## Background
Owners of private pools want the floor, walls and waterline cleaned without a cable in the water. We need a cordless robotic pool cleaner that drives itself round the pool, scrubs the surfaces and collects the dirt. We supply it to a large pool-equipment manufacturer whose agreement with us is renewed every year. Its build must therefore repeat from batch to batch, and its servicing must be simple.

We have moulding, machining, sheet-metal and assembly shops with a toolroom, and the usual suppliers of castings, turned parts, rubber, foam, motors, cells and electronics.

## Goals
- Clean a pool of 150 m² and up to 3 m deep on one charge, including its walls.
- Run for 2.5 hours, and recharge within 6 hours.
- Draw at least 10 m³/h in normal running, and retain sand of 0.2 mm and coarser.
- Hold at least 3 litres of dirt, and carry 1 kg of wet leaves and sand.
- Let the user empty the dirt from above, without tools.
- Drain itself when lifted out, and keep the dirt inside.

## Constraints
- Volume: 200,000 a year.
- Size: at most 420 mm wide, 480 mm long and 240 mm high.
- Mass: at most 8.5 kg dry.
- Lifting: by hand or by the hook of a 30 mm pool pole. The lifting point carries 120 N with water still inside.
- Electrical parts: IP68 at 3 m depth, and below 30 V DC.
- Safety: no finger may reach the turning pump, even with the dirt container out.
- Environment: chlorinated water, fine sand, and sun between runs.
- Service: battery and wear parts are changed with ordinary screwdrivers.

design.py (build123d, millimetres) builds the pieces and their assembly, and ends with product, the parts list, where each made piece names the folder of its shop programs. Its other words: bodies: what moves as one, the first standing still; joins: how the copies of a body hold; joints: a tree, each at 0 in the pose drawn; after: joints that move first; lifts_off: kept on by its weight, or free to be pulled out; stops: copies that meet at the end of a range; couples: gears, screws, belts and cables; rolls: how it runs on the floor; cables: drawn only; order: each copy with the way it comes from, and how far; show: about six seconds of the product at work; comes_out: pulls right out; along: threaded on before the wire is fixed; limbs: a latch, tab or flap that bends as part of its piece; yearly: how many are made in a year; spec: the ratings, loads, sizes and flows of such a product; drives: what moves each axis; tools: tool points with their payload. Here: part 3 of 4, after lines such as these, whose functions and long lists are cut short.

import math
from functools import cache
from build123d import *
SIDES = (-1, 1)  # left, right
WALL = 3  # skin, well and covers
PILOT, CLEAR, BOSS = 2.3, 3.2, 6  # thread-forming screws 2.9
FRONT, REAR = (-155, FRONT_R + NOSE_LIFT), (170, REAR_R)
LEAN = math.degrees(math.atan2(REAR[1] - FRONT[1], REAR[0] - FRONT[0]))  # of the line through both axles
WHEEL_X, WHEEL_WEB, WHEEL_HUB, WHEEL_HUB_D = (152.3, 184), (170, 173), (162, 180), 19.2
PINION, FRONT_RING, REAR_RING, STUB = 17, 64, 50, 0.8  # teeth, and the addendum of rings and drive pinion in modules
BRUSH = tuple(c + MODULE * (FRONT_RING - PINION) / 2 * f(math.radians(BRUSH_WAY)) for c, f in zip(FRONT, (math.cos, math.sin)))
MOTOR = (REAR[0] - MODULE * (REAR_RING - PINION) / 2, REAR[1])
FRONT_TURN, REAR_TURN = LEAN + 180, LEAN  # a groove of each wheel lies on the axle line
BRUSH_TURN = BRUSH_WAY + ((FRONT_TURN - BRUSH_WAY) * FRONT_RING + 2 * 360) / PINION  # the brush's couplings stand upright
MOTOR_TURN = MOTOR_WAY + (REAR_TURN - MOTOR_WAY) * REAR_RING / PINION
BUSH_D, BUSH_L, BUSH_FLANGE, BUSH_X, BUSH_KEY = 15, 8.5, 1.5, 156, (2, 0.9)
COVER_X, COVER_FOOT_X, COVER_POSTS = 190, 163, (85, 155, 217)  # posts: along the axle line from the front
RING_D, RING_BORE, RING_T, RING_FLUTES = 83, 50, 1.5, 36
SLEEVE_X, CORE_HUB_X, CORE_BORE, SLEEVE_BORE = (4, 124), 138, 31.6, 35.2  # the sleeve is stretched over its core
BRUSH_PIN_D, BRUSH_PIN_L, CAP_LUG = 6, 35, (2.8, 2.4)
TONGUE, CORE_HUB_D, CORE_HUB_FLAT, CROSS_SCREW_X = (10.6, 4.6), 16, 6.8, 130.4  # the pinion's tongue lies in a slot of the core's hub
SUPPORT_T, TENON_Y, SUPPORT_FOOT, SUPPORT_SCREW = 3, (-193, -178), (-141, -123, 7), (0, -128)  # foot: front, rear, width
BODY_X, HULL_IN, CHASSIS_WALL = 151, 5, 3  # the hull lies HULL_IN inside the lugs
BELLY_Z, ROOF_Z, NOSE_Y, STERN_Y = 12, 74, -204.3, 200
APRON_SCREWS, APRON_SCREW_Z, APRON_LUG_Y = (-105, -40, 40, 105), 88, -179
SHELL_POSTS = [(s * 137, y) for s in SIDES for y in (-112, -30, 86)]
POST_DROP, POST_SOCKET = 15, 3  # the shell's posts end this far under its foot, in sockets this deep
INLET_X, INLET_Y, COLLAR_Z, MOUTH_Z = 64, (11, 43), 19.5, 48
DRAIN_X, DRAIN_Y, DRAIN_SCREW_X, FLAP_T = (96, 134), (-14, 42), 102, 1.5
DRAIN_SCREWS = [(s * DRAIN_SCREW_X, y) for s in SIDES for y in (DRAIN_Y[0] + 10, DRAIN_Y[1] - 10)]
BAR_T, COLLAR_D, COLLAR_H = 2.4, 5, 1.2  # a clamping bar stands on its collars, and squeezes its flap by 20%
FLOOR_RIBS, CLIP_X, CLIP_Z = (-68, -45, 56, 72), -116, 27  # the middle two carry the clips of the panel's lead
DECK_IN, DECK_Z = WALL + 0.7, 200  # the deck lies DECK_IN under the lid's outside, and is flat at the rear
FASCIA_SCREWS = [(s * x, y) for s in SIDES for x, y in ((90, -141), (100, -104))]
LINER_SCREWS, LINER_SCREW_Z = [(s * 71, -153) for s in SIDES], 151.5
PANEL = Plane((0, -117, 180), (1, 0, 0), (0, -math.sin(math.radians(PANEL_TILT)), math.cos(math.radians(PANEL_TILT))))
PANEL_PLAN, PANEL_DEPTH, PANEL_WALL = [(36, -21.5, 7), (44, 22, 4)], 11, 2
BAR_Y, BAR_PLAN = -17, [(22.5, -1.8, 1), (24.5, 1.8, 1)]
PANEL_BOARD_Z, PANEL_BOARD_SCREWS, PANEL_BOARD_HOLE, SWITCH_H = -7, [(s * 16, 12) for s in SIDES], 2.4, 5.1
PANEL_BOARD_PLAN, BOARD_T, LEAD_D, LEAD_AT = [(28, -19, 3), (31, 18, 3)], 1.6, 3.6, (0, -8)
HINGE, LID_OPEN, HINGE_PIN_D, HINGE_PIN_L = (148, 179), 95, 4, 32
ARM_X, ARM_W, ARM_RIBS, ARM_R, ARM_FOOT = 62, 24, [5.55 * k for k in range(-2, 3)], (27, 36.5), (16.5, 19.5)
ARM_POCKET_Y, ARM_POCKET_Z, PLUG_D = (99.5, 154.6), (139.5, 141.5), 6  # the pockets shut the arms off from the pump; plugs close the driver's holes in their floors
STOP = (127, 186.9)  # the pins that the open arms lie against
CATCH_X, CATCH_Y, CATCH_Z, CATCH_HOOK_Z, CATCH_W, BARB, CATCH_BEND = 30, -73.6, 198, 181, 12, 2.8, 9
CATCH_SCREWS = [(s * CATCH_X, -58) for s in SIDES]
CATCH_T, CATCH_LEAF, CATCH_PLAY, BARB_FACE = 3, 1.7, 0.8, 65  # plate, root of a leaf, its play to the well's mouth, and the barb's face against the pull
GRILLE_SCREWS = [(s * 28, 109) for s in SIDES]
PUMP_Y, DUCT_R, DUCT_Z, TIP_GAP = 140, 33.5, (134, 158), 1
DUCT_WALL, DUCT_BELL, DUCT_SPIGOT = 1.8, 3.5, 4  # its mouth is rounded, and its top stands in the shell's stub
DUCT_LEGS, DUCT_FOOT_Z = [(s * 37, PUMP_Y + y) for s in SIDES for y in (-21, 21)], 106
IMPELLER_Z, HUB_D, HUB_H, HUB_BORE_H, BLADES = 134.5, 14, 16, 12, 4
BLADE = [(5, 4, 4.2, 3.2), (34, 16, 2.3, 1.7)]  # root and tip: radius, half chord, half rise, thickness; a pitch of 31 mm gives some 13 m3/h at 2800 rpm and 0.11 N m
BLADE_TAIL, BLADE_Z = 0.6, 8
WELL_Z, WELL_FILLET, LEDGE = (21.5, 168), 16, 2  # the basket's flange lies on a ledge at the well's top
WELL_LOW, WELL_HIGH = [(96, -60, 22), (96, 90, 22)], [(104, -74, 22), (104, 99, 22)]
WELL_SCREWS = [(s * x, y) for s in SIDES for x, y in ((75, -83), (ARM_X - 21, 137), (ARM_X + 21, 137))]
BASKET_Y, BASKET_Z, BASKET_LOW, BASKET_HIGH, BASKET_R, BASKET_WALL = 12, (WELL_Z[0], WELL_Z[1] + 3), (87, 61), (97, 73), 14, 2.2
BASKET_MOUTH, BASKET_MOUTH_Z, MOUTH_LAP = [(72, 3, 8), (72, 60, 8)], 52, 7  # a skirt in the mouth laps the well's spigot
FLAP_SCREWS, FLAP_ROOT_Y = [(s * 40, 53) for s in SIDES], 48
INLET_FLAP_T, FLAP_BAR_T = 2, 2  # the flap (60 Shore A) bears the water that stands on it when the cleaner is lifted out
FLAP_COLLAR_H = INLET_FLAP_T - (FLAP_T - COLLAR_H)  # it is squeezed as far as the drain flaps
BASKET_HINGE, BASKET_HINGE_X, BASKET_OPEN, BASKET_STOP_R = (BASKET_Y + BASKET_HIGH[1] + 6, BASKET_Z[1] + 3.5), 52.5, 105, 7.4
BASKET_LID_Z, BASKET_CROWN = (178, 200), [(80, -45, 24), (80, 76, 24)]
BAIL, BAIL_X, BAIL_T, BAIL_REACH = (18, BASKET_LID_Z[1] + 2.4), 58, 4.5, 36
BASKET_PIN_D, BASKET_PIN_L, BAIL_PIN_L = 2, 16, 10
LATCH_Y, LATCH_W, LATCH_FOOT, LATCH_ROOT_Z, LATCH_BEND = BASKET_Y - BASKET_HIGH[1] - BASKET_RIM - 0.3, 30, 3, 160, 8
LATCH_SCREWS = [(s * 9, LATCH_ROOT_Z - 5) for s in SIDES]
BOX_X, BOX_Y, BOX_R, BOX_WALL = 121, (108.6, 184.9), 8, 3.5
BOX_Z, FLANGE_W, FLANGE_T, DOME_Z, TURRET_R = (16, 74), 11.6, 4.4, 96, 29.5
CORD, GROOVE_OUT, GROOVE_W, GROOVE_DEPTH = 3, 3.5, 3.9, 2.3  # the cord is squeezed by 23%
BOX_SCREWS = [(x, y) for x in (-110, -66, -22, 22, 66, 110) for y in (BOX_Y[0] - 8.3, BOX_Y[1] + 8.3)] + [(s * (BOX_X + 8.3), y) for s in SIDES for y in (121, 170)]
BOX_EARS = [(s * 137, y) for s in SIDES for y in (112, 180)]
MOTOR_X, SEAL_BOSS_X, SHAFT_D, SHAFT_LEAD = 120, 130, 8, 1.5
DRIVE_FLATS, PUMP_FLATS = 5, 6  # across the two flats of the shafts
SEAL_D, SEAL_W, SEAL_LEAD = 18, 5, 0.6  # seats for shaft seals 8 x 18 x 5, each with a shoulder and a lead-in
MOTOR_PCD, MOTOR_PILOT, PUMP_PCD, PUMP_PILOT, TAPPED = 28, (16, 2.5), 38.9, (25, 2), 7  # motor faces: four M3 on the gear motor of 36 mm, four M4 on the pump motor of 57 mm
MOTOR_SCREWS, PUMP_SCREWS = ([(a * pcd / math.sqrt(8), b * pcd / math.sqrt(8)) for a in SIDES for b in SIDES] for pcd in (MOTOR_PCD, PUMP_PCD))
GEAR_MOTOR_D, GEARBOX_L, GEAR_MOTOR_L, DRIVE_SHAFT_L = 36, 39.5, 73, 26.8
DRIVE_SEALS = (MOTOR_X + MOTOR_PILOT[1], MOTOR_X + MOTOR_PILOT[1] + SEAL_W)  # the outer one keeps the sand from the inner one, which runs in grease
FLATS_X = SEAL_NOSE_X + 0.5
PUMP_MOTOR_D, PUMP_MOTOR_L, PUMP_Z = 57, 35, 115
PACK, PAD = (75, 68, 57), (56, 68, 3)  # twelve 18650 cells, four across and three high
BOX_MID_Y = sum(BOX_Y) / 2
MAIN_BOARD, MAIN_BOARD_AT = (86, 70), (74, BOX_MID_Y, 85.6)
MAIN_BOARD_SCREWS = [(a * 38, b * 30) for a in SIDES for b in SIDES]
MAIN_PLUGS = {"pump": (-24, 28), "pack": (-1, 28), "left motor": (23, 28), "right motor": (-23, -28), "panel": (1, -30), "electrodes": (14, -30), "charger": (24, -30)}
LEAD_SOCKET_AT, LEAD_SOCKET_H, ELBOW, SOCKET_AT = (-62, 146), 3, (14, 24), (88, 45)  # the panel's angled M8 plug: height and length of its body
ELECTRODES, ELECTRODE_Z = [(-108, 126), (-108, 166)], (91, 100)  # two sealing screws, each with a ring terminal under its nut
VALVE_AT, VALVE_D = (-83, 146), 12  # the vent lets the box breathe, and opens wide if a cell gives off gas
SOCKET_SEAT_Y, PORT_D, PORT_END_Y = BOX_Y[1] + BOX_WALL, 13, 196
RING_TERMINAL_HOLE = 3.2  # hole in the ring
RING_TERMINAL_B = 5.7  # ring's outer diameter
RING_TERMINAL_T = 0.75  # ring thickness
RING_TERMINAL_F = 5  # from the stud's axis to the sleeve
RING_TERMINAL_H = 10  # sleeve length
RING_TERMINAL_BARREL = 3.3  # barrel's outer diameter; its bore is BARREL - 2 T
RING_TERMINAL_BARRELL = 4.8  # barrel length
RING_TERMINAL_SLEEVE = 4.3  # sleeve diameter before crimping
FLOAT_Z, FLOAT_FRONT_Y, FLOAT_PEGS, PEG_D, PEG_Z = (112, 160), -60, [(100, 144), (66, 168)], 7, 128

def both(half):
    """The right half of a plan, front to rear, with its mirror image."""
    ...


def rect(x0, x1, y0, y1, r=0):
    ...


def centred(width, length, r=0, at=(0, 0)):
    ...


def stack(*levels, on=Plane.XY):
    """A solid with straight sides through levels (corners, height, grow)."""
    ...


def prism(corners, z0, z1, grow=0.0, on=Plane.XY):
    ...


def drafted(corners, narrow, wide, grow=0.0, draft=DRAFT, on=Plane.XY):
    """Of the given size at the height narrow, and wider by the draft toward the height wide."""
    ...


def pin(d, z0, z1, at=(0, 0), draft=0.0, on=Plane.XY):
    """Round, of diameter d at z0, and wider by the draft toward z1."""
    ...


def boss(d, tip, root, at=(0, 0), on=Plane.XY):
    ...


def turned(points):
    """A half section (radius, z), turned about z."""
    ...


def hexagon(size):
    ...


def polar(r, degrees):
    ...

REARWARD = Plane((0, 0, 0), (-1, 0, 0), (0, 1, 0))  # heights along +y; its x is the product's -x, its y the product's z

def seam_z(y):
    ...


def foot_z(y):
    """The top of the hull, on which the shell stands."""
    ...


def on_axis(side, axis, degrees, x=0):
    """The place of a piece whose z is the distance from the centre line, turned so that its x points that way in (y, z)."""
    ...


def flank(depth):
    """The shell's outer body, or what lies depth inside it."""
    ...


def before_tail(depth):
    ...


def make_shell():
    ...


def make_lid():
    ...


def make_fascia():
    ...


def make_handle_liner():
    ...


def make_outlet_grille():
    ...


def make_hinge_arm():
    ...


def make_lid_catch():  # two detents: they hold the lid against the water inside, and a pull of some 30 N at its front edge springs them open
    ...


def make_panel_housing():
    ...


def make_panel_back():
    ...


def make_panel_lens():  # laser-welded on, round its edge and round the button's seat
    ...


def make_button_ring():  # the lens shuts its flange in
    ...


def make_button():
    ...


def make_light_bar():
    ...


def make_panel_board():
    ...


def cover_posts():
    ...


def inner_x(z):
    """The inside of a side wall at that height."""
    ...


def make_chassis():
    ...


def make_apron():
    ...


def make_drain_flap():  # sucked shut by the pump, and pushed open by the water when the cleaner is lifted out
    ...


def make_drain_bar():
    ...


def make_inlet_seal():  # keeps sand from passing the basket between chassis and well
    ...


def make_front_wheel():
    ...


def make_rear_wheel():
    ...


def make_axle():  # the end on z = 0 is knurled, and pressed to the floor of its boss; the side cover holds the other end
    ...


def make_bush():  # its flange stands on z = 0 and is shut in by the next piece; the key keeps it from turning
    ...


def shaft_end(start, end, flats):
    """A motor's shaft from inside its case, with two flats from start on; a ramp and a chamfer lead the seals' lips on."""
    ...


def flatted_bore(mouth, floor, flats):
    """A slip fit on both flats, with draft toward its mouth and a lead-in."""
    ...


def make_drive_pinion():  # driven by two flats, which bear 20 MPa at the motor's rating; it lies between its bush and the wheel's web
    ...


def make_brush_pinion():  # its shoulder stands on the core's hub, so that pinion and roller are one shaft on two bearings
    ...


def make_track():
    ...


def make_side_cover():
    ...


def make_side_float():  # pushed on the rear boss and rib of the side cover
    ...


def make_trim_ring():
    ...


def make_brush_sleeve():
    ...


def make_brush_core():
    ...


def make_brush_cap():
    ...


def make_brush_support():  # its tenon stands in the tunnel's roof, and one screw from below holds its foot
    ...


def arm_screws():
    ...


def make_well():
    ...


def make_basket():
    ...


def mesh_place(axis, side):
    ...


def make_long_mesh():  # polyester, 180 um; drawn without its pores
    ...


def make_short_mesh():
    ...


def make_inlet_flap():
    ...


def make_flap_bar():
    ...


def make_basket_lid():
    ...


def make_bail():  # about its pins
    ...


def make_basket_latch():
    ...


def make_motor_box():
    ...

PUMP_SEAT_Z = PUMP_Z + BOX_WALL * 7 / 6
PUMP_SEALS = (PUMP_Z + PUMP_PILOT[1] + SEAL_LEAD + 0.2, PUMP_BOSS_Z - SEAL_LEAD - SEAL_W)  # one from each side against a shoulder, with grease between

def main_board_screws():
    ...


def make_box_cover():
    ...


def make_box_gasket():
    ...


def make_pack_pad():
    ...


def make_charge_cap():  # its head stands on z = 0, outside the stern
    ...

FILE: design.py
def duct_section():
    """Radius and height: the bore from the bell mouth up, and the outside from the top down."""
    (low, high), top, bore, outer = DUCT_Z, DUCT_Z[1] + DUCT_SPIGOT, DUCT_R - 0.25 - DUCT_WALL, DUCT_R + DUCT_WALL
    return ([(DUCT_R + DUCT_BELL, low), (DUCT_R + 0.1, low + DUCT_BELL), (DUCT_R - 0.05, high - 9), (bore + 0.1, high - 2), (bore, top)],
            [(DUCT_R - 1, top), (DUCT_R - 0.25, top - 1), (DUCT_R - 0.2, high - 1), (outer, high - 8), (outer + 0.2, low + WALL), (outer + DUCT_BELL, low + WALL), (outer + DUCT_BELL, low)])


def make_pump_duct():
    low, ((mouth, throat, *bore), outside) = DUCT_Z[0], duct_section()
    with BuildPart() as duct:
        with BuildSketch(Plane.XZ.offset(-PUMP_Y)):
            with BuildLine():
                RadiusArc(mouth, throat, DUCT_BELL + 0.1)
                Polyline(throat, *bore, *outside, mouth)
            make_face()
        revolve(axis=Axis((0, PUMP_Y, 0), (0, 0, 1)))
        for x, y in DUCT_LEGS:
            add((Pos(0, PUMP_Y) * Rot(0, 0, math.degrees(math.atan2(y - PUMP_Y, x)))) * prism(rect(DUCT_R + DUCT_BELL + 0.2, math.hypot(x, y - PUMP_Y) + 5.8, -5.8, 5.8, 1), low, low + WALL))
            add(boss(10.2, DUCT_FOOT_Z, low + 1, (x, y)))
            add([boss(6.6, DUCT_FOOT_Z + WALL, low + 5, (x, y)), pin(CLEAR, 100, 115, (x, y))], mode=Mode.SUBTRACT)
    return duct.part


def blade(section):
    """Lofted from root to tip; section gives the outline in (y, z) for a half chord, a half rise and a thickness."""
    return Solid.make_loft([Pos(r, 0, BLADE_Z) * section(*sizes) for r, *sizes in BLADE], ruled=True)


def foil(chord, rise, thickness):
    """A round nose at +y, and a thin tail."""
    faces = [Edge.make_bezier((0, chord, -rise), (0, chord, s * thickness * 2 / 3 - rise), (0, chord / 5, s * thickness * 2 / 3 - rise / 5), (0, -chord, rise + s * BLADE_TAIL / 2)) for s in SIDES]
    return Wire([*faces, Edge.make_line(*(face @ 1 for face in faces))])


def make_impeller():
    vane = blade(foil)
    with BuildPart() as impeller:
        add([Rot(0, 0, k * 360 / BLADES) * vane for k in range(BLADES)])
        add(pin(2 * (DUCT_R - TIP_GAP), -5, 30), mode=Mode.INTERSECT)
        add(turned([(0, 0), (HUB_D / 2 - 0.6, 0), (HUB_D / 2, HUB_H / 4), (HUB_D / 2, HUB_H * 3 / 4), (HUB_D / 2 - 0.4, HUB_H), (0, HUB_H)]))
        add([flatted_bore(0, HUB_BORE_H, PUMP_FLATS), pin(4.2, 0, HUB_H)], mode=Mode.SUBTRACT)
    return impeller.part


def make_main_board():
    with BuildPart() as board:
        add(prism(centred(*MAIN_BOARD, 5), 0, BOARD_T))
        with Locations(*MAIN_BOARD_SCREWS):
            Hole(CLEAR / 2)
    return board.part


# ================================================================ floats

@cache
def shoulder_float():
    """Between well and shell on the right, pushed on two pegs of the box's cover; the water passes under it."""
    (low, high), clear = FLOAT_Z, WALL + 1
    with BuildPart() as block:
        add(drafted(rect(DUCT_R + 17, SHELL_POSTS[-1][0] - 5, FLOAT_FRONT_Y, STERN_Y), low, high, draft=-0.02))
        add(flank(clear), mode=Mode.INTERSECT)
        add(before_tail(clear), mode=Mode.INTERSECT)
        add(stack((both(WELL_LOW), WELL_Z[0], clear), (both(WELL_HIGH), WELL_Z[1], clear)), mode=Mode.SUBTRACT)
        add(drafted(rect(0, ARM_X + ARM_W / 2 + 5, -100, ARM_POCKET_Y[1] + 4, 6), low, high, draft=0.02), mode=Mode.SUBTRACT)  # the hinge arm's pocket, and the panel's plug
        add([boss(PEG_D - 0.4, PEG_Z, low, at) for at in FLOAT_PEGS], mode=Mode.SUBTRACT)
    return block.part


def make_right_float():
    return shoulder_float()


def make_left_float():
    with BuildPart() as block:
        add(shoulder_float())
        mirror(about=Plane.YZ, mode=Mode.REPLACE)
    return block.part


# ================================================================ bought parts

def make_screw(d, length, head, height, point):
    r = head / 2
    with BuildPart() as screw:
        add(turned([(0, -length), (d / 10 if point > 1 else d / 2 - point, -length), (d / 2, point - length), (d / 2, 0), (r, 0), (r, 0.5 * height), (0.66 * r, height), (0, height)]))
        with Locations((0, 0, height)):
            Box(r, 0.25 * r, height, mode=Mode.SUBTRACT)
            Box(0.25 * r, r, height, mode=Mode.SUBTRACT)
    return screw.part


def make_dowel(d, length):
    with BuildPart() as dowel:
        add(pin(d, 0, length))
        chamfer(dowel.edges().filter_by(GeomType.CIRCLE), d / 10)
    return dowel.part


def make_grooved_pin(d, length, share=1 / 3):  # the lips of its three grooves bite into the plastic
    with BuildPart() as grooved:
        add(make_dowel(d, length))
        with BuildSketch(Plane.XY.offset((1 - share) * length / 2)):
            with PolarLocations(d / 2, 3):
                Rectangle(d / 6, d / 6, rotation=45)
        extrude(amount=share * length, mode=Mode.SUBTRACT)
    return grooved.part


def make_nut(d, size, height, collar=0):
    with BuildPart() as nut:
        add(prism(hexagon(size), 0, height))
        if collar:
            add(pin(size - 0.5, height, height + collar))
        add(pin(d, 0, height + collar), mode=Mode.SUBTRACT)
    return nut.part


def motor_case(d, length, joints, spigot, thread, holes):
    """The front face lies on z = 0, with its pilot and four tapped holes."""
    with BuildPart() as case:
        add(pin(d, -length, 0))
        chamfer(case.edges().filter_by(GeomType.CIRCLE), 0.6)
        add([pin(d + 1, -z - 0.5, -z) - pin(d - 0.8, -z - 0.5, -z) for z in joints], mode=Mode.SUBTRACT)
        add(pin(spigot[0] - 0.1, 0, spigot[1]))
        add([pin(SHAFT_D + 0.1, -12, spigot[1]), *(pin(thread, -TAPPED, 0, at) for at in holes)], mode=Mode.SUBTRACT)
    return case.part


def make_gear_motor():
    return motor_case(GEAR_MOTOR_D, GEAR_MOTOR_L, (8, GEARBOX_L, GEAR_MOTOR_L - 7), MOTOR_PILOT, 3, MOTOR_SCREWS)


def make_pump_motor():
    return motor_case(PUMP_MOTOR_D, PUMP_MOTOR_L, (6, PUMP_MOTOR_L - 6), PUMP_PILOT, 4, PUMP_SCREWS)


def make_gear_motor_shaft():
    return shaft_end(FLATS_X + 0.4 - MOTOR_X, DRIVE_SHAFT_L, DRIVE_FLATS)


def make_pump_motor_shaft():  # a cross-head screw in its tapped end clamps the hub on it
    hub = IMPELLER_Z - PUMP_Z
    end = hub + HUB_BORE_H
    with BuildPart() as shaft:
        add(shaft_end(hub, end, PUMP_FLATS))
        add(pin(4, end - TAPPED, end), mode=Mode.SUBTRACT)
    return shaft.part


def make_shaft_seal():  # its open side, with the spring, faces the water at +z
    r, outer = SHAFT_D / 2, SEAL_D / 2
    with BuildPart() as seal:
        add(turned([(outer - 0.3, 0), (outer, 0.5), (outer, SEAL_W), (outer - 1.2, SEAL_W), (outer - 1.2, 1.4), (r + 1.9, 1.4), (r + 2.2, 4.6), (r + 1.2, 4.6), (r, 3.4), (r + 1.1, 1.4), (r + 1.3, 0)]))
    return seal.part


def make_battery_pack():
    with BuildPart() as pack:
        add(prism(centred(PACK[0], PACK[2], 9, (0, PACK[2] / 2)), -PACK[1] / 2, PACK[1] / 2, on=REARWARD))
    return pack.part


def make_lead_socket():
    with BuildPart() as socket:
        add(turned([(0, -12), (4, -12), (4, -7), (5, -7), (5, 0), (6.5, 0), (6.5, LEAD_SOCKET_H), (4, LEAD_SOCKET_H), (4, LEAD_SOCKET_H - 7.5), (0, LEAD_SOCKET_H - 7.5)]))
    return socket.part


def make_lead_plug():  # its ring stands on z = 0
    height, length = ELBOW
    with BuildPart() as plug:
        add(turned([(0, -6.5), (4, -6.5), (4, 0), (5.2, 0), (5.2, 8), (4.6, 8), (4.6, height + 3.8), (3.6, height + 4.8), (0, height + 4.8)]))
        add(pin(8.8, 0, -length, (0, height), -0.05, REARWARD))
    return plug.part


def make_relief_valve():  # its hexagon stands on z = 0
    with BuildPart() as valve:
        add([prism(hexagon(17), 0, 3), turned([(0, -10), (VALVE_D / 2, -10), (VALVE_D / 2, 3), (7.8, 3), (7.8, 6), (7, 6.8), (0, 6.8)])])
        add(pin(7, -10, 2), mode=Mode.SUBTRACT)
        with Locations((0, 0, 3.8)), PolarLocations(7.8, 6):
            Box(2, 4, 1.6, mode=Mode.SUBTRACT)
    return valve.part


def make_ring_terminal_terminal():
    with BuildPart() as terminal:
        with BuildSketch():
            Circle(RING_TERMINAL_B / 2)
            with Locations((RING_TERMINAL_F / 2 - 0.1, 0)):
                Rectangle(RING_TERMINAL_F - 0.2, 0.85 * RING_TERMINAL_BARREL)  # the neck, which runs into the barrel
            Circle(RING_TERMINAL_HOLE / 2, mode=Mode.SUBTRACT)
        extrude(amount=RING_TERMINAL_T)
        with BuildSketch(Plane.YZ.offset(RING_TERMINAL_F - 0.8)):
            with Locations((0, RING_TERMINAL_BARREL / 2)):
                Circle(RING_TERMINAL_BARREL / 2)
                Circle(RING_TERMINAL_BARREL / 2 - RING_TERMINAL_T, mode=Mode.SUBTRACT)
        extrude(amount=RING_TERMINAL_BARRELL)
    return terminal.part


def make_ring_terminal_sleeve():
    with BuildPart() as sleeve:
        with BuildSketch(Plane.YZ.offset(RING_TERMINAL_F)):
            with Locations((0, RING_TERMINAL_BARREL / 2)):
                Circle(RING_TERMINAL_SLEEVE / 2)
                Circle(RING_TERMINAL_BARREL / 2 + 0.03, mode=Mode.SUBTRACT)
        extrude(amount=RING_TERMINAL_H)
        fillet(sleeve.edges().filter_by(GeomType.CIRCLE).group_by(Axis.X)[-1].sort_by(SortBy.RADIUS)[-1], 0.2)
    return sleeve.part


def make_hole_plug():  # its head stands on z = 0, and four fingers snap behind the floor
    r, floor = PLUG_D / 2 - 0.05, ARM_POCKET_Z[0] - ARM_POCKET_Z[1]
    with BuildPart() as plug:
        add(turned([(0, 0), (r - 1, 0), (r - 1, -7), (r - 0.5, -7), (r + 0.4, floor - 0.6), (r, floor), (r, 0), (4.25, 0), (4.25, 1.2), (0, 1.5)]))
        with Locations((0, 0, -4)), PolarLocations(r, 4):
            Box(r, 1.2, 6.4, mode=Mode.SUBTRACT)
    return plug.part


def make_charge_socket():
    with BuildPart() as socket:
        add(turned([(0, -13), (3.25, -13), (3.25, -8), (4, -8), (4, 0), (5, 0), (5, 2), (2.85, 2), (2.85, -7), (1, -7), (1, 0), (0, 0)]))
    return socket.part


if __name__ == "__main__":
    DOWN, BACK, AHEAD = Rot(180, 0, 0), Rot(-90, 0, 0), Rot(90, 0, 0)  # a screw's head below, to the rear, to the front
    beside = [on_axis(s, FRONT, LEAN) for s in SIDES]
    brushes = [on_axis(s, BRUSH, BRUSH_TURN) for s in SIDES]
    motors = [on_axis(s, MOTOR, 0, MOTOR_X) for s in SIDES]
    pump, panel, box_floor = Pos(0, PUMP_Y, PUMP_Z), PANEL.location, BOX_Z[0] + BOX_WALL
    port = lambda y: Pos(SOCKET_AT[0], y, SOCKET_AT[1]) * BACK

    big_screw, long_screw, screw, small_screw = make_screw(3.5, 13, 6.6, 2.9, 2.8), make_screw(3.5, 25, 6.6, 2.9, 2.8), make_screw(2.9, 9.5, 5.5, 2.4, 2.3), make_screw(2.2, 6.5, 4.2, 1.8, 1.8)
    box_screw, motor_screw, pump_screw = make_screw(2.9, 13, 5.5, 2.4, 2.3), make_screw(3, 16, 5.6, 2.4, 0.35), make_screw(4, 10, 8, 3.1, 0.48)
    bush, axle, seal, track, cover, ring = make_bush(), make_axle(), make_shaft_seal(), make_track(), make_side_cover(), make_trim_ring()
    front_wheel, rear_wheel, drive_pinion, brush_pinion = make_front_wheel(), make_rear_wheel(), make_drive_pinion(), make_brush_pinion()
    sleeve, core, cap, gear_motor, gear_shaft = make_brush_sleeve(), make_brush_core(), make_brush_cap(), make_gear_motor(), make_gear_motor_shaft()
    hinge_pin, basket_pin, bail_pin = make_grooved_pin(HINGE_PIN_D, HINGE_PIN_L), make_grooved_pin(BASKET_PIN_D, BASKET_PIN_L), make_grooved_pin(BASKET_PIN_D, BAIL_PIN_L)
    arm, stop_pin, hole_plug, handle_screw = make_hinge_arm(), make_grooved_pin(HINGE_PIN_D, HINGE_PIN_L, 1), make_hole_plug(), make_screw(3.5, 16, 6.6, 2.9, 2.8)
    terminal, terminal_sleeve, terminal_nut = make_ring_terminal_terminal(), make_ring_terminal_sleeve(), make_nut(3, 5.5, 2.4, 1.6)
    drain_flap, drain_bar, side_float, long_mesh, short_mesh = make_drain_flap(), make_drain_bar(), make_side_float(), make_long_mesh(), make_short_mesh()

    assembly = Compound(children=[
        Location() * make_chassis(),  # Chassis-1
        Location() * make_apron(),  # Apron-1
        Location() * make_inlet_seal(),  # Inlet seal-1
        Location() * make_shell(),  # Shell-1
        Location() * make_fascia(),  # Fascia-1
        Location() * make_handle_liner(),  # Handle liner-1
        Location() * make_outlet_grille(),  # Outlet grille-1
        Location() * make_lid(),  # Lid-1
        Location() * make_lid_catch(),  # Lid catch-1
        *[Pos(s * ARM_X, *HINGE) * arm for s in SIDES],  # Hinge arm
        *[on_axis(s, HINGE, 0, ARM_X - HINGE_PIN_L / 2) * hinge_pin for s in SIDES],  # Hinge pin
        *[on_axis(s, STOP, 0, ARM_X - HINGE_PIN_L / 2) * stop_pin for s in SIDES],  # Stop pin

        panel * make_panel_housing(),  # Panel housing-1
        panel * make_panel_back(),  # Panel back-1
        panel * make_panel_lens(),  # Panel lens-1
        panel * make_button_ring(),  # Button ring-1
        panel * make_button(),  # Button-1
        panel * Pos(0, BAR_Y) * make_light_bar(),  # Light bar-1
        panel * Pos(0, 0, PANEL_BOARD_Z - BOARD_T) * make_panel_board(),  # Panel board-1
        Location() * make_well(),  # Filter well-1
        *[Pos(*at, ARM_POCKET_Z[0]) * DOWN * hole_plug for at in arm_screws()],  # Hole plug
        Location() * make_basket(),  # Basket-1
        *[mesh_place(0, s) * long_mesh for s in SIDES],  # Long mesh
        *[mesh_place(1, s) * short_mesh for s in SIDES],  # Short mesh
        Pos(0, 0, BASKET_MOUTH_Z) * make_inlet_flap(),  # Inlet flap-1
        Pos(0, 0, BASKET_MOUTH_Z) * make_flap_bar(),  # Flap bar-1
        Location() * make_basket_lid(),  # Basket lid-1
        Location() * make_basket_latch(),  # Basket latch-1
        Pos(0, *BAIL) * make_bail(),  # Bail-1
        *[on_axis(s, BASKET_HINGE, 0, BASKET_HINGE_X - BASKET_PIN_L / 2) * basket_pin for s in SIDES],  # Basket pin
        *[on_axis(s, BAIL, 0, BAIL_X - 7) * bail_pin for s in SIDES],  # Bail pin
        *[place * track for place in beside],  # Track
        *[place * cover for place in beside],  # Side cover
        *[place * Pos(0, 0, COVER_X - RING_T) * ring for place in beside],  # Trim ring
        *[on_axis(s, FRONT, FRONT_TURN) * front_wheel for s in SIDES],  # Front wheel
        *[on_axis(s, REAR, REAR_TURN) * rear_wheel for s in SIDES],  # Rear wheel
        *[on_axis(s, at, 0, BODY_X) * axle for at in (FRONT, REAR) for s in SIDES],  # Axle
        *[on_axis(s, at, turn, WHEEL_HUB[0]) * DOWN * bush for at, turn in ((FRONT, FRONT_TURN), (REAR, REAR_TURN)) for s in SIDES],  # Bush
        *[on_axis(s, at, turn, WHEEL_HUB[1]) * bush for at, turn in ((FRONT, FRONT_TURN), (REAR, REAR_TURN)) for s in SIDES],  # Bush
        *[on_axis(s, at, 0, BUSH_X) * bush for at in (BRUSH, MOTOR) for s in SIDES],  # Bush
        *[on_axis(s, MOTOR, MOTOR_TURN) * drive_pinion for s in SIDES],  # Drive pinion
        *[place * brush_pinion for place in brushes],  # Brush pinion
        *[place * core for place in brushes],  # Brush core
        *[place * cap for place in brushes],  # Brush cap
        *[on_axis(1, BRUSH, BRUSH_TURN, x) * sleeve for x in (-sum(SLEEVE_X), 0)],  # Brush sleeve
        Location() * make_brush_support(),  # Brush support-1
        on_axis(1, BRUSH, 0, -BRUSH_PIN_L / 2) * make_grooved_pin(BRUSH_PIN_D, BRUSH_PIN_L),  # Brush pin-1
        *[Pos(s * DRAIN_SCREW_X, sum(DRAIN_Y) / 2, BELLY_Z - FLAP_T) * Rot(0, 0, 90 - 90 * s) * drain_flap for s in SIDES],  # Drain flap
        *[Pos(s * DRAIN_SCREW_X, sum(DRAIN_Y) / 2, BELLY_Z) * DOWN * drain_bar for s in SIDES],  # Drain bar
        *[place * side_float for place in beside],  # Side float
        Location() * make_left_float(),  # Left float-1
        Location() * make_right_float(),  # Right float-1
        Location() * make_motor_box(),  # Motor box-1
        Location() * make_box_cover(),  # Box cover-1
        Pos(0, 0, BOX_Z[1] - GROOVE_DEPTH + CORD / 2) * make_box_gasket(),  # Box gasket-1
        *[place * gear_motor for place in motors],  # Gear motor
        *[on_axis(s, MOTOR, MOTOR_TURN, MOTOR_X) * gear_shaft for s in SIDES],  # Gear motor shaft
        pump * make_pump_motor(),  # Pump motor-1
        pump * make_pump_motor_shaft(),  # Pump motor shaft-1
        *[on_axis(s, MOTOR, 0, x) * seal for x in DRIVE_SEALS for s in SIDES],  # Shaft seal
        *[Pos(0, PUMP_Y, z) * seal for z in PUMP_SEALS],  # Shaft seal
        Pos(0, PUMP_Y, IMPELLER_Z) * make_impeller(),  # Impeller-1
        Pos(0, PUMP_Y, IMPELLER_Z + HUB_H) * pump_screw,  # Impeller screw-1
        Location() * make_pump_duct(),  # Pump duct-1
        Pos(0, BOX_MID_Y, box_floor) * make_battery_pack(),  # Battery pack-1
        Pos(0, BOX_MID_Y, box_floor + PACK[2]) * make_pack_pad(),  # Pack pad-1
        Pos(*MAIN_BOARD_AT) * DOWN * make_main_board(),  # Main board-1
        Pos(*LEAD_SOCKET_AT, DOME_Z) * make_lead_socket(),  # Lead socket-1
        Pos(*LEAD_SOCKET_AT, DOME_Z - BOX_WALL) * DOWN * make_nut(10, 12, 2.5),  # Lead socket nut-1
        Pos(*LEAD_SOCKET_AT, DOME_Z + LEAD_SOCKET_H) * make_lead_plug(),  # Lead plug-1
        *[Pos(*at, ELECTRODE_Z[1]) * motor_screw for at in ELECTRODES],  # Electrode
        *[Pos(*at, ELECTRODE_Z[0]) * DOWN * terminal for at in ELECTRODES],  # Ring terminal
        *[Pos(*at, ELECTRODE_Z[0]) * DOWN * terminal_sleeve for at in ELECTRODES],  # Terminal sleeve
        *[Pos(*at, ELECTRODE_Z[0] - RING_TERMINAL_T) * DOWN * terminal_nut for at in ELECTRODES],  # Terminal nut
        Pos(*VALVE_AT, DOME_Z) * make_relief_valve(),  # Relief valve-1
        Pos(*VALVE_AT, DOME_Z - BOX_WALL) * DOWN * make_nut(VALVE_D, 15, 3),  # Valve nut-1
        port(SOCKET_SEAT_Y) * make_charge_socket(),  # Charge socket-1
        port(BOX_Y[1] - 0.8) * DOWN * make_nut(8, 11, 2.5),  # Socket nut-1
        port(STERN_Y + 1) * make_charge_cap(),  # Charge cap-1
        *[Pos(x, y, foot_z(y) - POST_DROP - CHASSIS_WALL) * DOWN * big_screw for x, y in SHELL_POSTS],  # Body screw
        *[Pos(x, APRON_LUG_Y + 2.95, APRON_SCREW_Z) * BACK * big_screw for x in APRON_SCREWS],  # Body screw
        *[Pos(*at, BOX_Z[1]) * big_screw for at in BOX_EARS],  # Body screw
        *[Pos(*at, WELL_Z[1] - 3) * DOWN * big_screw for at in WELL_SCREWS],  # Body screw
        *[Pos(x, y, seam_z(y) - WALL - 0.8) * DOWN * big_screw for x, y in FASCIA_SCREWS],  # Body screw
        *[on_axis(s, at, 0, inner_x(at[1]) - 0.02) * DOWN * long_screw for s in SIDES for at in cover_posts()],  # Cover screw
        *[Pos(*at, LINER_SCREW_Z) * DOWN * handle_screw for at in LINER_SCREWS],  # Handle screw
        *[Pos(*at, BOX_Z[1] + 3.5) * box_screw for at in BOX_SCREWS],  # Box screw
        *[place * Pos(*at, SEAL_BOSS_X - MOTOR_X) * motor_screw for place in motors for at in MOTOR_SCREWS],  # Motor screw
        *[pump * Pos(*at, PUMP_SEAT_Z - PUMP_Z) * pump_screw for at in PUMP_SCREWS],  # Pump screw
        *[place * Pos(0, s * CORE_HUB_FLAT, CROSS_SCREW_X) * Rot(-90 * s, 0, 0) * box_screw for s, place in zip(SIDES, brushes)],  # Brush screw
        *[Pos(*at, MAIN_BOARD_AT[2] - BOARD_T) * DOWN * screw for at in main_board_screws()],  # Screw
        *[Pos(*at, DUCT_FOOT_Z + WALL) * screw for at in DUCT_LEGS],  # Screw
        *[Pos(*at, BELLY_Z - COLLAR_H - BAR_T) * DOWN * screw for at in DRAIN_SCREWS],  # Screw
        *[Pos(*at, BELLY_Z) * DOWN * screw for at in [SUPPORT_SCREW]],  # Screw
        *[Pos(*at, DECK_Z + 2) * screw for at in GRILLE_SCREWS],  # Screw
        *[Pos(*at, BASKET_MOUTH_Z + FLAP_COLLAR_H + FLAP_BAR_T) * screw for at in FLAP_SCREWS],  # Screw
        *[Pos(x, LATCH_Y - LATCH_FOOT, z) * AHEAD * screw for x, z in LATCH_SCREWS],  # Screw
        *[Pos(*at, CATCH_Z - CATCH_T) * DOWN * screw for at in CATCH_SCREWS],  # Screw
        *[Pos(*at, HINGE[1] + ARM_FOOT[0]) * DOWN * screw for at in arm_screws()],  # Screw
        *[panel * Pos(*at, PANEL_BOARD_Z - BOARD_T) * DOWN * small_screw for at in PANEL_BOARD_SCREWS],  # Panel screw
    ])


# ================================================================ the product

def copies(name, first, last=None):
    return [f"{name}-{k}" for k in range(first, (last or first) + 1)]


def made(folder, material, finish):
    return {"folder": folder, "material": material, "finish": finish}


def stainless(name, **more):
    return {"bought": name, "material": "stainless steel 316", "finish": "stainless steel", **more}


def grooved_pin(d, length, kind="ISO 8742", where="over its middle third"):
    return stainless(f"grooved pin {kind} {d} x {length}, knurled {where}", grams=round(0.0062 * d * d * length, 1))


def sealing_screw(d, pitch, length):
    return stainless(f"sealing screw ISO 7045 M{d}x{length} with a captive O-ring under its head and a thread-locking patch", grams=round(0.0062 * d * d * (length + 2 * d), 1),
                     threads=[thread(True, d, pitch, 0, -length)])


def tapped(d, pitch, holes):
    return [{"male": False, "d": d, "pitch": pitch, "from": [x, y, 0], "to": [x, y, -TAPPED]} for x, y in holes]


def thread(male, d, pitch, start, end):
    return {"male": male, "d": d, "pitch": pitch, "from": [0, 0, start], "to": [0, 0, end]}


def put(what, way=None, travel=0, **more):
    what = [what] if isinstance(what, str) else what
    return {"put": what, **({"from": list(way), "travel": travel} if way else {}), **more}


def group(name, *steps):
    return {"group": name, "steps": list(steps)}


def hinge(name, moves, at, axis, on="frame", **more):
    return {"name": name, "type": "hinge", "on": on, "moves": moves, "at": list(at), "axis": list(axis), **more}


def plug(name, z=MAIN_BOARD_AT[2] - BOARD_T - 1, aside=0):
    """A point under a plug of the main board, whose parts face down."""
    x, y = MAIN_PLUGS[name]
    return (MAIN_BOARD_AT[0] + x + aside, MAIN_BOARD_AT[1] - y, z)


def cable(d, finish, *points):
    """Through points (place, direction)."""
    return {"d": d, "finish": finish, "through": [["frame", list(at), list(way)] for at, way in points]}


def lead(d, finish, name, *points, aside=0):
    """From its plug on the main board."""
    return cable(d, finish, (plug(name, aside=aside), DOWNWARD), *points)


def on_panel(z):
    return tuple(PANEL.from_local_coords((*LEAD_AT, z)))


UP, DOWNWARD, FORE, AFT, LEFT, RIGHT = (0, 0, 1), (0, 0, -1), (0, -1, 0), (0, 1, 0), (-1, 0, 0), (1, 0, 0)
OUT_OF_PANEL, INTO_PANEL = tuple(PANEL.z_dir), tuple(-PANEL.z_dir)
HANDS = [(1, "left", LEFT, RIGHT), (2, "right", RIGHT, LEFT)]  # copy number, name, outward, inward
GEAR_MOTOR = "brushless planetary gear motor 36 mm, 14.4 V, 150 rpm, 0.9 N m, 1.7 A, with Hall sensors, pilot 16 and polished stainless shaft 8 with two flats to order"
PUMP_MOTOR = "brushless motor 57 mm, 14.4 V, 2800 rpm, 0.12 N m, 3 A, with Hall sensors, polished stainless shaft 8 with two flats and an end tapped M4 to order"
RING_TERMINAL = "crimp ring terminal M3, red, 0.5-1.5 mm2"
OFF_TONGUES, ALONG_CROSS_SCREWS = ((0, *polar(1, BRUSH_TURN + degrees)) for degrees in (180, 90))
TEAL, SLATE, BLACK = "#2fe0d6 plastic", "#63646f plastic", "#141418 plastic"
FRONT_GAP, CLIPPED_Y = BOX_MID_Y - PACK[1] / 2 - 2.05, BOX_Y[1] - 1.15  # the left motor's lead passes the pack here; the cover's leads lie in its clips here
WHEEL_RPM = 150 * PINION / REAR_RING  # 51 rpm, which is 14.8 m/min on the track's pitch line

product = {
    "name": "Cordless tracked pool cleaner",
    "yearly": 200000,
    "pieces": {
        "Chassis": made("chassis", "ASA", "#4a4b54 plastic"),
        "Apron": made("apron", "ASA", "#5b5c66 plastic"),
        "Shell": made("shell", "ASA", "#7b7f8e plastic"),
        "Fascia": made("fascia", "PC-ABS", "#454654 plastic"),
        "Handle liner": made("handle_liner", "ABS", BLACK),
        "Outlet grille": made("outlet_grille", "ASA", TEAL),
        "Lid": made("lid", "PC", "#525362 plastic"),
        "Lid catch": made("lid_catch", "acetal (POM)", BLACK),
        "Hinge arm": made("hinge_arm", "PC", "#26272e plastic"),
        "Panel housing": made("panel_housing", "PC", BLACK),
        "Panel back": made("panel_back", "PC", BLACK),
        "Panel lens": made("panel_lens", "PC", "#5a5b68 plastic"),
        "Button ring": made("button_ring", "ABS", "copper"),
        "Button": made("button", "silicone", "black rubber"),
        "Light bar": made("light_bar", "PC", "white plastic"),
        "Panel board": made("panel_board", "FR4", "green plastic"),
        "Filter well": made("well", "ABS", "#4d525b plastic"),
        "Basket": made("basket", "ABS", "#3f434a plastic"),
        "Long mesh": made("long_mesh", "fabric", "white fabric"),
        "Short mesh": made("short_mesh", "fabric", "white fabric"),
        "Inlet flap": made("inlet_flap", "silicone", "dark grey rubber"),
        "Flap bar": made("flap_bar", "ABS", "#3f434a plastic"),
        "Basket lid": made("basket_lid", "PC", "#59636c plastic"),
        "Basket latch": made("basket_latch", "acetal (POM)", TEAL),
        "Bail": made("bail", "ABS", TEAL),
        "Track": made("track", "TPU", "#6c6d7a rubber"),
        "Side cover": made("side_cover", "ASA", "#25272e plastic"),
        "Trim ring": made("trim_ring", "ASA", TEAL),
        "Front wheel": made("front_wheel", "acetal (POM)", "#12908f plastic"),
        "Rear wheel": made("rear_wheel", "acetal (POM)", "#25272e plastic"),
        "Axle": made("axle", "stainless steel 316", "stainless steel"),
        "Bush": made("bush", "acetal (POM)", "white plastic"),
        "Drive pinion": made("drive_pinion", "PBT-GF30", "#d8d4c4 plastic"),
        "Brush pinion": made("brush_pinion", "PBT-GF30", "#3a3a40 plastic"),
        "Brush core": made("brush_core", "ABS", SLATE),
        "Brush cap": made("brush_cap", "acetal (POM)", SLATE),
        "Brush sleeve": made("brush_sleeve", "TPE", "#55565f rubber"),
        "Brush support": made("brush_support", "acetal (POM)", "#3a3a40 plastic"),
        "Drain flap": made("drain_flap", "silicone", "dark grey rubber"),
        "Drain bar": made("drain_bar", "ABS", "#3f434a plastic"),
        "Inlet seal": made("inlet_seal", "foam", "black foam"),
        "Side float": made("side_float", "foam", "black foam"),
        "Left float": made("left_float", "foam", "black foam"),
        "Right float": made("right_float", "foam", "black foam"),
        "Motor box": made("motor_box", "PBT-GF30 V0", "#2b2c31 plastic"),
        "Box cover": made("box_cover", "PBT-GF30 V0", "#2b2c31 plastic"),
        "Box gasket": made("box_gasket", "silicone", "#d9642c rubber"),
        "Impeller": made("impeller", "PA6-GF30", "#b9c2c6 plastic"),
        "Pump duct": made("pump_duct", "ABS", "#3f434a plastic"),
        "Pack pad": made("pack_pad", "foam", "black foam"),
        "Main board": made("main_board", "FR4", "green plastic"),
        "Charge cap": made("charge_cap", "silicone", "dark grey rubber"),
        "Gear motor": {"bought": GEAR_MOTOR, "material": "steel", "finish": "steel", "grams": 370, "threads": tapped(3, 0.5, MOTOR_SCREWS)},
        "Gear motor shaft": stainless(GEAR_MOTOR, grams=15),
        "Pump motor": {"bought": PUMP_MOTOR, "material": "steel", "finish": "blackened steel", "grams": 430, "threads": tapped(4, 0.7, PUMP_SCREWS)},
        "Pump motor shaft": stainless(PUMP_MOTOR, grams=16, threads=[thread(False, 4, 0.7, IMPELLER_Z - PUMP_Z + HUB_BORE_H, IMPELLER_Z - PUMP_Z + HUB_BORE_H - TAPPED)]),
        "Shaft seal": {"bought": "rotary shaft seal 8 x 18 x 5, type A, FKM, stainless spring", "material": "rubber FKM", "finish": "brown rubber", "grams": 2},
        "Battery pack": {"bought": "lithium-ion battery pack 4S3P of 18650 cells, 14.4 V, 9 Ah, 15 A, with protection board (voltage, current and temperature), thermistor and keyed plug", "material": "lithium-ion cells", "finish": "blue plastic", "grams": 680},
        "Lead socket": {"bought": "sealed panel socket M8, 6 poles, IP68, 30 V 1.5 A, with its flat gasket", "material": "stainless steel 316", "finish": "stainless steel", "grams": 6,
                        "threads": [thread(True, 10, 0.75, 0, -7), thread(False, 8, 1, LEAD_SOCKET_H, LEAD_SOCKET_H - 7)]},
        "Lead socket nut": {"bought": "panel nut M10 x 0.75", "material": "brass", "finish": "nickel", "grams": 1, "threads": [thread(False, 10, 0.75, 0, 2.5)]},
        "Lead plug": {"bought": "sealed angled plug M8, 6 poles, IP68, moulded on 0.75 m of PUR cable", "material": "PA6", "finish": "black plastic", "grams": 25, "threads": [thread(True, 8, 1, 0, -6.5)]},
        "Charge socket": {"bought": "sealed DC panel socket 5.5 x 2.1, IP68, M8, 24 V 5 A, with its flat gasket", "material": "brass", "finish": "nickel", "grams": 4, "threads": [thread(True, 8, 1, 0, -8)]},
        "Socket nut": {"bought": "panel nut M8 x 1", "material": "brass", "finish": "nickel", "grams": 1, "threads": [thread(False, 8, 1, 0, 2.5)]},
        "Impeller screw": sealing_screw(4, 0.7, 10),
        "Brush pin": grooved_pin(BRUSH_PIN_D, BRUSH_PIN_L),
        "Hinge pin": grooved_pin(HINGE_PIN_D, HINGE_PIN_L),
        "Stop pin": grooved_pin(HINGE_PIN_D, HINGE_PIN_L, "ISO 8740", "over its whole length"),
        "Basket pin": grooved_pin(BASKET_PIN_D, BASKET_PIN_L),
        "Bail pin": grooved_pin(BASKET_PIN_D, BAIL_PIN_L),
        "Electrode": sealing_screw(3, 0.5, 16),
        "Ring terminal": {"bought": RING_TERMINAL, "material": "copper, tinned", "finish": "tin", "grams": 0.42},
        "Terminal sleeve": {"bought": RING_TERMINAL, "material": "pvc", "finish": "red plastic", "grams": 0.08},
        "Terminal nut": stainless("ISO10511 M3"),
        "Relief valve": {"bought": "screw-in battery vent M12 x 1.5, IP68, with breathing membrane, relief at 0.35 bar and its flat gasket", "material": "PA6", "finish": "black plastic", "grams": 3,
                         "threads": [thread(True, VALVE_D, 1.5, 0, -10)]},
        "Valve nut": {"bought": "panel nut M12 x 1.5", "material": "brass", "finish": "nickel", "grams": 2, "threads": [thread(False, VALVE_D, 1.5, 0, 3)]},
        "Hole plug": {"bought": "hole plug 6 mm, flat head 8.5, panel 0.8 to 2.5", "material": "pa66", "finish": "black plastic", "grams": 0.2},
        "Handle screw": stainless("TAPPING 3.5x16"),
        "Body screw": stainless("TAPPING 3.5x13"),
        "Cover screw": stainless("TAPPING 3.5x25"),
        "Box screw": stainless("TAPPING 2.9x13"),
        "Brush screw": stainless("TAPPING 2.9x13"),
        "Screw": stainless("TAPPING 2.9x9.5"),
        "Panel screw": stainless("TAPPING 2.2x6.5"),
        "Motor screw": sealing_screw(3, 0.5, 16),
        "Pump screw": sealing_screw(4, 0.7, 10),
    },
    "bodies": {
        "frame": ["Chassis-1"],
        **{f"{hand} front wheel": [f"Front wheel-{k}", f"Bush-{k}", f"Bush-{k + 4}"] for k, hand, *_ in HANDS},
        **{f"{hand} rear wheel": [f"Rear wheel-{k}", f"Bush-{k + 2}", f"Bush-{k + 6}"] for k, hand, *_ in HANDS},
        **{f"{hand} pinion": [f"Drive pinion-{k}", f"Gear motor shaft-{k}"] for k, hand, *_ in HANDS},
        **{f"{hand} brush": [f"Brush {part}-{k}" for part in ("core", "sleeve", "cap", "pinion", "screw")] for k, hand, *_ in HANDS},
        "impeller": ["Impeller-1", "Pump motor shaft-1", "Impeller screw-1"],
        "lid": ["Lid-1", "Lid catch-1", *copies("Hinge arm", 1, 2), *copies("Hinge pin", 1, 2), *copies("Screw", 20, 25)],
        "basket": ["Basket-1", *copies("Long mesh", 1, 2), *copies("Short mesh", 1, 2), "Inlet flap-1", "Flap bar-1", "Basket latch-1", *copies("Screw", 16, 19)],
        "basket lid": ["Basket lid-1", *copies("Basket pin", 1, 2)],
        "bail": ["Bail-1", *copies("Bail pin", 1, 2)],
    },
    "joins": [
        *([axle, "Chassis-1", "press"] for axle in copies("Axle", 1, 4)),
        *([bush, "Chassis-1", "press"] for bush in copies("Bush", 9, 12)),
        *([seal, "Motor box-1", "press"] for seal in copies("Shaft seal", 1, 4)), *([seal, "Box cover-1", "press"] for seal in copies("Shaft seal", 5, 6)),
        *([stopper, "Filter well-1", "snap"] for stopper in copies("Hole plug", 1, 4)),
        *(join for k, *_ in HANDS for join in (
            [f"Bush-{k}", f"Front wheel-{k}", "press"], [f"Bush-{k + 4}", f"Front wheel-{k}", "press"], [f"Bush-{k + 2}", f"Rear wheel-{k}", "press"], [f"Bush-{k + 6}", f"Rear wheel-{k}", "press"],
            [f"Side float-{k}", f"Side cover-{k}", "press"], [f"Stop pin-{k}", "Filter well-1", "press"], [f"Brush cap-{k}", f"Brush core-{k}", "press"],
            [f"Brush sleeve-{k}", f"Brush core-{k}", "press"], [f"Trim ring-{k}", f"Side cover-{k}", "glue"],
            [f"Hinge pin-{k}", f"Hinge arm-{k}", "press"], [f"Basket pin-{k}", "Basket lid-1", "press"], [f"Bail pin-{k}", "Bail-1", "press"],
            ["Basket-1", f"Long mesh-{k}", "overmould"], ["Basket-1", f"Short mesh-{k}", "overmould"])),
        ["Brush pin-1", "Brush support-1", "press"], ["Charge cap-1", "Motor box-1", "press"], ["Pack pad-1", "Battery pack-1", "glue"],  # cap and floats are soft, and go on and off by hand
        ["Left float-1", "Box cover-1", "press"], ["Right float-1", "Box cover-1", "press"], ["Inlet seal-1", "Chassis-1", "glue"],
        ["Panel housing-1", "Fascia-1", "glue"], ["Panel back-1", "Panel housing-1", "weld"],
        *([piece, "Panel housing-1", "weld"] for piece in ("Panel lens-1", "Light bar-1")),
    ],
    "joints": [
        *(joint for k, hand, out, _ in HANDS for joint in (
            hinge(f"{hand} track", f"{hand} rear wheel", (out[0] * WHEEL_WEB[0], *REAR), RIGHT),
            hinge(f"{hand} pinion", f"{hand} pinion", (out[0] * BODY_X, *MOTOR), RIGHT),
            hinge(f"{hand} front wheel", f"{hand} front wheel", (out[0] * WHEEL_WEB[0], *FRONT), RIGHT),
            hinge(f"{hand} brush", f"{hand} brush", (out[0] * BODY_X, *BRUSH), RIGHT))),
        hinge("impeller", "impeller", (0, PUMP_Y, PUMP_Z), UP),
        hinge("lid", "lid", (0, *HINGE), LEFT, range=[0, LID_OPEN], after={"lid catch": CATCH_BEND}, holds_by="hand"),  # the pull itself bends the catch; open, the lid lies past centre on its stops
        {"name": "basket", "type": "slide", "on": "frame", "moves": "basket", "at": [0, BASKET_Y, BASKET_Z[0]], "axis": list(UP), "range": [0, 200], "after": {"lid catch": CATCH_BEND, "lid": LID_OPEN}, "comes_out": True, "lifts_off": True},
        hinge("basket lid", "basket lid", (0, *BASKET_HINGE), LEFT, "basket", range=[0, BASKET_OPEN], after={"lid": LID_OPEN, "basket": 200, "basket latch": LATCH_BEND}, holds_by="hand"),
        hinge("bail", "bail", (0, *BAIL), LEFT, "basket lid", range=[0, 180], after={"lid": LID_OPEN}, holds_by="hand"),
    ],
    "limbs": [
        {"name": "lid catch", "of": "Lid catch-1", "box": [[-CATCH_X - CATCH_W, CATCH_Y - 4, CATCH_HOOK_Z - 9], [CATCH_X + CATCH_W, CATCH_Y + 3, CATCH_Z - CATCH_T - 0.5]], "at": [0, CATCH_Y + 0.8, CATCH_Z - CATCH_T - 0.5], "axis": list(RIGHT), "range": [0, CATCH_BEND]},
        {"name": "basket latch", "of": "Basket latch-1", "box": [[-LATCH_W, LATCH_Y - 5, LATCH_ROOT_Z], [LATCH_W, LATCH_Y + 3, BASKET_LID_Z[0] + 9]], "at": [0, LATCH_Y - 0.8, LATCH_ROOT_Z], "axis": list(RIGHT), "range": [0, LATCH_BEND]},
        {"name": "inlet flap", "of": "Inlet flap-1", "box": [[-INLET_X - 5, 0, -1], [INLET_X + 5, FLAP_ROOT_Y - 2, INLET_FLAP_T + 1]], "at": [0, FLAP_ROOT_Y - 2, BASKET_MOUTH_Z + INLET_FLAP_T], "axis": list(LEFT), "range": [0, 70]},  # the flow curls it up along its length; the drain flaps bend likewise
    ],
    "stops": [
        {"joint": "lid", "at": LID_OPEN, "between": ["Hinge arm-1", "Stop pin-1"]},
        {"joint": "basket", "at": 0, "between": ["Basket-1", "Filter well-1"]},
        {"joint": "basket lid", "at": BASKET_OPEN, "between": ["Basket lid-1", "Basket-1"]},
    ],
    "couples": [couple for k, hand, *_ in HANDS for couple in (
        {"follows": f"{hand} pinion", "drive": f"{hand} track", "ratio": REAR_RING / PINION, "between": [f"Drive pinion-{k}", f"Rear wheel-{k}"]},
        {"follows": f"{hand} front wheel", "drive": f"{hand} track", "between": [f"Front wheel-{k}", f"Rear wheel-{k}"], "belt": f"Track-{k}"},
        {"follows": f"{hand} brush", "drive": f"{hand} front wheel", "ratio": FRONT_RING / PINION, "between": [f"Brush pinion-{k}", f"Front wheel-{k}"]})],
    "drives": [  # at the wheel: the motor's 0.9 N m through 17 : 50 teeth, less a tenth; the drivers allow 1.5 times the rated current
        *({"joint": f"{hand} track", "by": [f"Gear motor-{k}", f"Gear motor shaft-{k}"], "rated": 2.4, "peak": 3.5, "speed": round(6 * WHEEL_RPM)} for k, hand, *_ in HANDS),
        {"joint": "impeller", "by": ["Pump motor-1", "Pump motor shaft-1"], "rated": 0.12, "peak": 0.18, "speed": 6 * 2800},
    ],
    "tools": [{"on": "Basket-1", "at": [0, BASKET_Y, 70], "payload_kg": 1}],  # wet leaves and sand in 3.7 litres of room, an estimate
    # 14.4 V (12 to 16.8) from the pack, 15 A, through a 10 A fuse and the main switch, a transistor: 3 A to the pump's driver and 1.7 A to each track's.
    # The button or the charger turns that switch on, and the processor holds it; switched off, the board draws some microamperes.
    # 3.3 V, 0.3 A, from a step-down converter on the main board: processor, gyroscope, radio, Hall sensors and, through a resettable fuse, the panel.
    # 16.8 V, 2 A, from the charger through the stern socket, a 3 A fuse and two transistors back to back. The processor shuts them only while the
    # pack's thermistor reads 0 to 45 C and the charger's voltage is right, and keeps all bridges off meanwhile.
    # Each motor has three half bridges (12 A) with a shunt, and one lead of three phases and five Hall wires; each Hall signal has a pull-up and a filter.
    # The panel's lead, plugged in outside the box, carries the lamps' shift register and the button, at which the processor starts or stops all drives.
    # The two electrodes tell water from air: out of the water the motors stop. There is no brake and no emergency stop.
    # The four leads from the box have loops, so that they are plugged in with the cover 100 mm up; the cover's own leads are clipped into it before.
    "cables": [
        lead(4, "red rubber", "pack", (plug("pack", 72), DOWNWARD), ((92, 119, 55), RIGHT), ((109, 120, 39), DOWNWARD), ((92, 120, 23), LEFT), ((PACK[0] / 2, 120, 32), LEFT)),
        lead(LEAD_D, "black rubber", "pump", ((48.5, 130.5, 71.5), (-0.3, 1, 0)), ((PUMP_MOTOR_D / 2, PUMP_Y + 1, 82), (-1, 0, 0.3))),
        lead(LEAD_D, "black rubber", "right motor", (plug("right motor", 42), DOWNWARD), ((64, 170, 26), (1, -0.5, 0)), ((82, 150, 26), FORE), ((69, 129, 27), (-1, -0.7, 0.1)),
             ((55, 114.5, 42), UP), ((53, MOTOR[0] - GEAR_MOTOR_D / 2 + 0.5, 54), AFT)),
        lead(LEAD_D, "black rubber", "left motor", (plug("left motor", 72), DOWNWARD), ((113, 114, 44), DOWNWARD), ((96, 113, 27), LEFT), ((70, 112, 44), (-1, 0, 1)),
             ((44, FRONT_GAP, 56), LEFT), ((-40, FRONT_GAP, 56), LEFT), ((-54, 128.3, 56), AFT)),
        lead(2.6, "red rubber", "charger", (plug("charger", 38), DOWNWARD), ((107, 176, 29), RIGHT), ((116, 174, 38), UP), ((116, 170, 56), UP), ((102, 167.5, 68), LEFT), ((SOCKET_AT[0] + 1, 166.9, 54), (-0.2, 0, -1)), ((SOCKET_AT[0], SOCKET_SEAT_Y - 12.5, SOCKET_AT[1]), AFT)),
        *(lead(1.3, "white rubber", "electrodes", ((80, 180, z - 12), (-1, 0.3, 0)), ((54, CLIPPED_Y - 0.3, z - 3), (-1, 0, 0.2)), ((26, CLIPPED_Y, z), LEFT), ((-52, CLIPPED_Y, z), LEFT), *way,
               ((x + RING_TERMINAL_F + RING_TERMINAL_BARRELL - 1, y, ELECTRODE_Z[0] - RING_TERMINAL_BARREL / 2), LEFT), aside=aside)
          for aside, z, (x, y), way in zip((-1, 1), (83, 84.5), ELECTRODES, ([((-72, 160, 82), FORE), ((-72, 140, 82), FORE), ((-88, 126, 89.35), LEFT)], [((-86, 166, 89.35), LEFT)]))),
        lead(1.3, "grey rubber", "panel", ((68, 179, 73), (-1, 0.3, 0)), ((50, CLIPPED_Y - 0.3, 78.5), (-1, 0, 0.2)), ((26, CLIPPED_Y, 81.5), LEFT), ((-50, CLIPPED_Y, 81.5), LEFT),
             ((LEAD_SOCKET_AT[0], 168, 79), FORE), ((LEAD_SOCKET_AT[0], 153, 77), FORE), ((*LEAD_SOCKET_AT, DOME_Z - 12), UP)),  # a flat cable
        cable(LEAD_D, "black rubber", ((LEAD_SOCKET_AT[0], LEAD_SOCKET_AT[1] - ELBOW[1], DOME_Z + LEAD_SOCKET_H + ELBOW[0]), FORE), ((-79, 107, 105), (-1, -0.1, -0.2)), ((-100, 105, 102), (-1, -0.3, -0.1)),
              ((CLIP_X, 86, 86), (0, -0.6, -1)), ((CLIP_X, 79, 48), DOWNWARD), *(((CLIP_X, y, CLIP_Z), FORE) for y in FLOOR_RIBS[2:0:-1]),
              ((-80, -100, 22), RIGHT), ((40, -100, 22), RIGHT), ((78, -100, 60), UP), ((40, -104, 98), LEFT),  # this loop lets the top lift 240 mm before it is unplugged
              (on_panel(-PANEL_DEPTH - 34), OUT_OF_PANEL), (on_panel(PANEL_BOARD_Z - BOARD_T), OUT_OF_PANEL)),
    ],
    "rolls": {"along": list(FORE), "wheels": [[f"{hand} track", f"Rear wheel-{k}"] for k, hand, *_ in HANDS]},
    "order": [
        group("box", put("Motor box-1"),
              *(step for k, _, out, inward in HANDS for step in (
                  put(f"Shaft seal-{k}", out, 15), put(f"Shaft seal-{k + 2}", out, 15),
                  put([f"Gear motor-{k}", f"Gear motor shaft-{k}"], path=[[inward[0] * (DRIVE_SHAFT_L + 2), 0, 0], [0, 0, 60]]),
                  put(copies("Motor screw", 4 * k - 3, 4 * k), out, 25))),
              put("Charge socket-1", AFT, 30), put("Socket nut-1", path=[[0, -11, 0], [0, 0, 50]]),
              put("Battery pack-1", UP, 70), put("Pack pad-1", UP, 10), put("Box gasket-1", UP, 10),
              group("cover", put("Box cover-1"), put("Shaft seal-5", DOWNWARD, 55), put("Shaft seal-6", UP, 20),
                    put(["Pump motor-1", "Pump motor shaft-1"], DOWNWARD, 90), put(copies("Pump screw", 1, 4), UP, 30),
                    put("Lead socket-1", UP, 20), put("Lead socket nut-1", DOWNWARD, 30), put("Relief valve-1", UP, 20), put("Valve nut-1", DOWNWARD, 30),
                    put(copies("Electrode", 1, 2), UP, 25), *(put([f"Ring terminal-{k}", f"Terminal sleeve-{k}"], DOWNWARD, 25) for k in (1, 2)), put(copies("Terminal nut", 1, 2), DOWNWARD, 25),
                    put("Main board-1", DOWNWARD, 20), put(copies("Screw", 1, 4), DOWNWARD, 25)),
              put("@cover", UP, 30), put(copies("Box screw", 1, 16), UP, 40),
              put("Impeller-1", UP, 30), put("Impeller screw-1", UP, 30), put("Pump duct-1", UP, 60), put(copies("Screw", 5, 8), UP, 70)),
        group("brush", put("Brush support-1"), put("Brush pin-1", RIGHT, 30),
              *(step for k, hand, out, inward in HANDS for step in (
                  group(f"{hand} roller", put(f"Brush core-{k}"), put(f"Brush sleeve-{k}", inward, 125), put(f"Brush cap-{k}", inward, 15)), put(f"@{hand} roller", out, 25)))),
        group("basket", put([*copies("Long mesh", 1, 2), *copies("Short mesh", 1, 2)]), put("Basket-1", DOWNWARD, 160),  # it is moulded round them
              put("Inlet flap-1", UP, 130), put("Flap bar-1", UP, 130), put(copies("Screw", 16, 17), UP, 130),
              group("basket top", put("Basket lid-1"), put("Bail-1", UP, 15), *(put(f"Bail pin-{k}", out, 50) for k, _, out, _ in HANDS)),
              put("@basket top", UP, 20), *(put(f"Basket pin-{k}", out, 60) for k, _, out, _ in HANDS),
              put("Basket latch-1", UP, 40), put(copies("Screw", 18, 19), FORE, 20)),
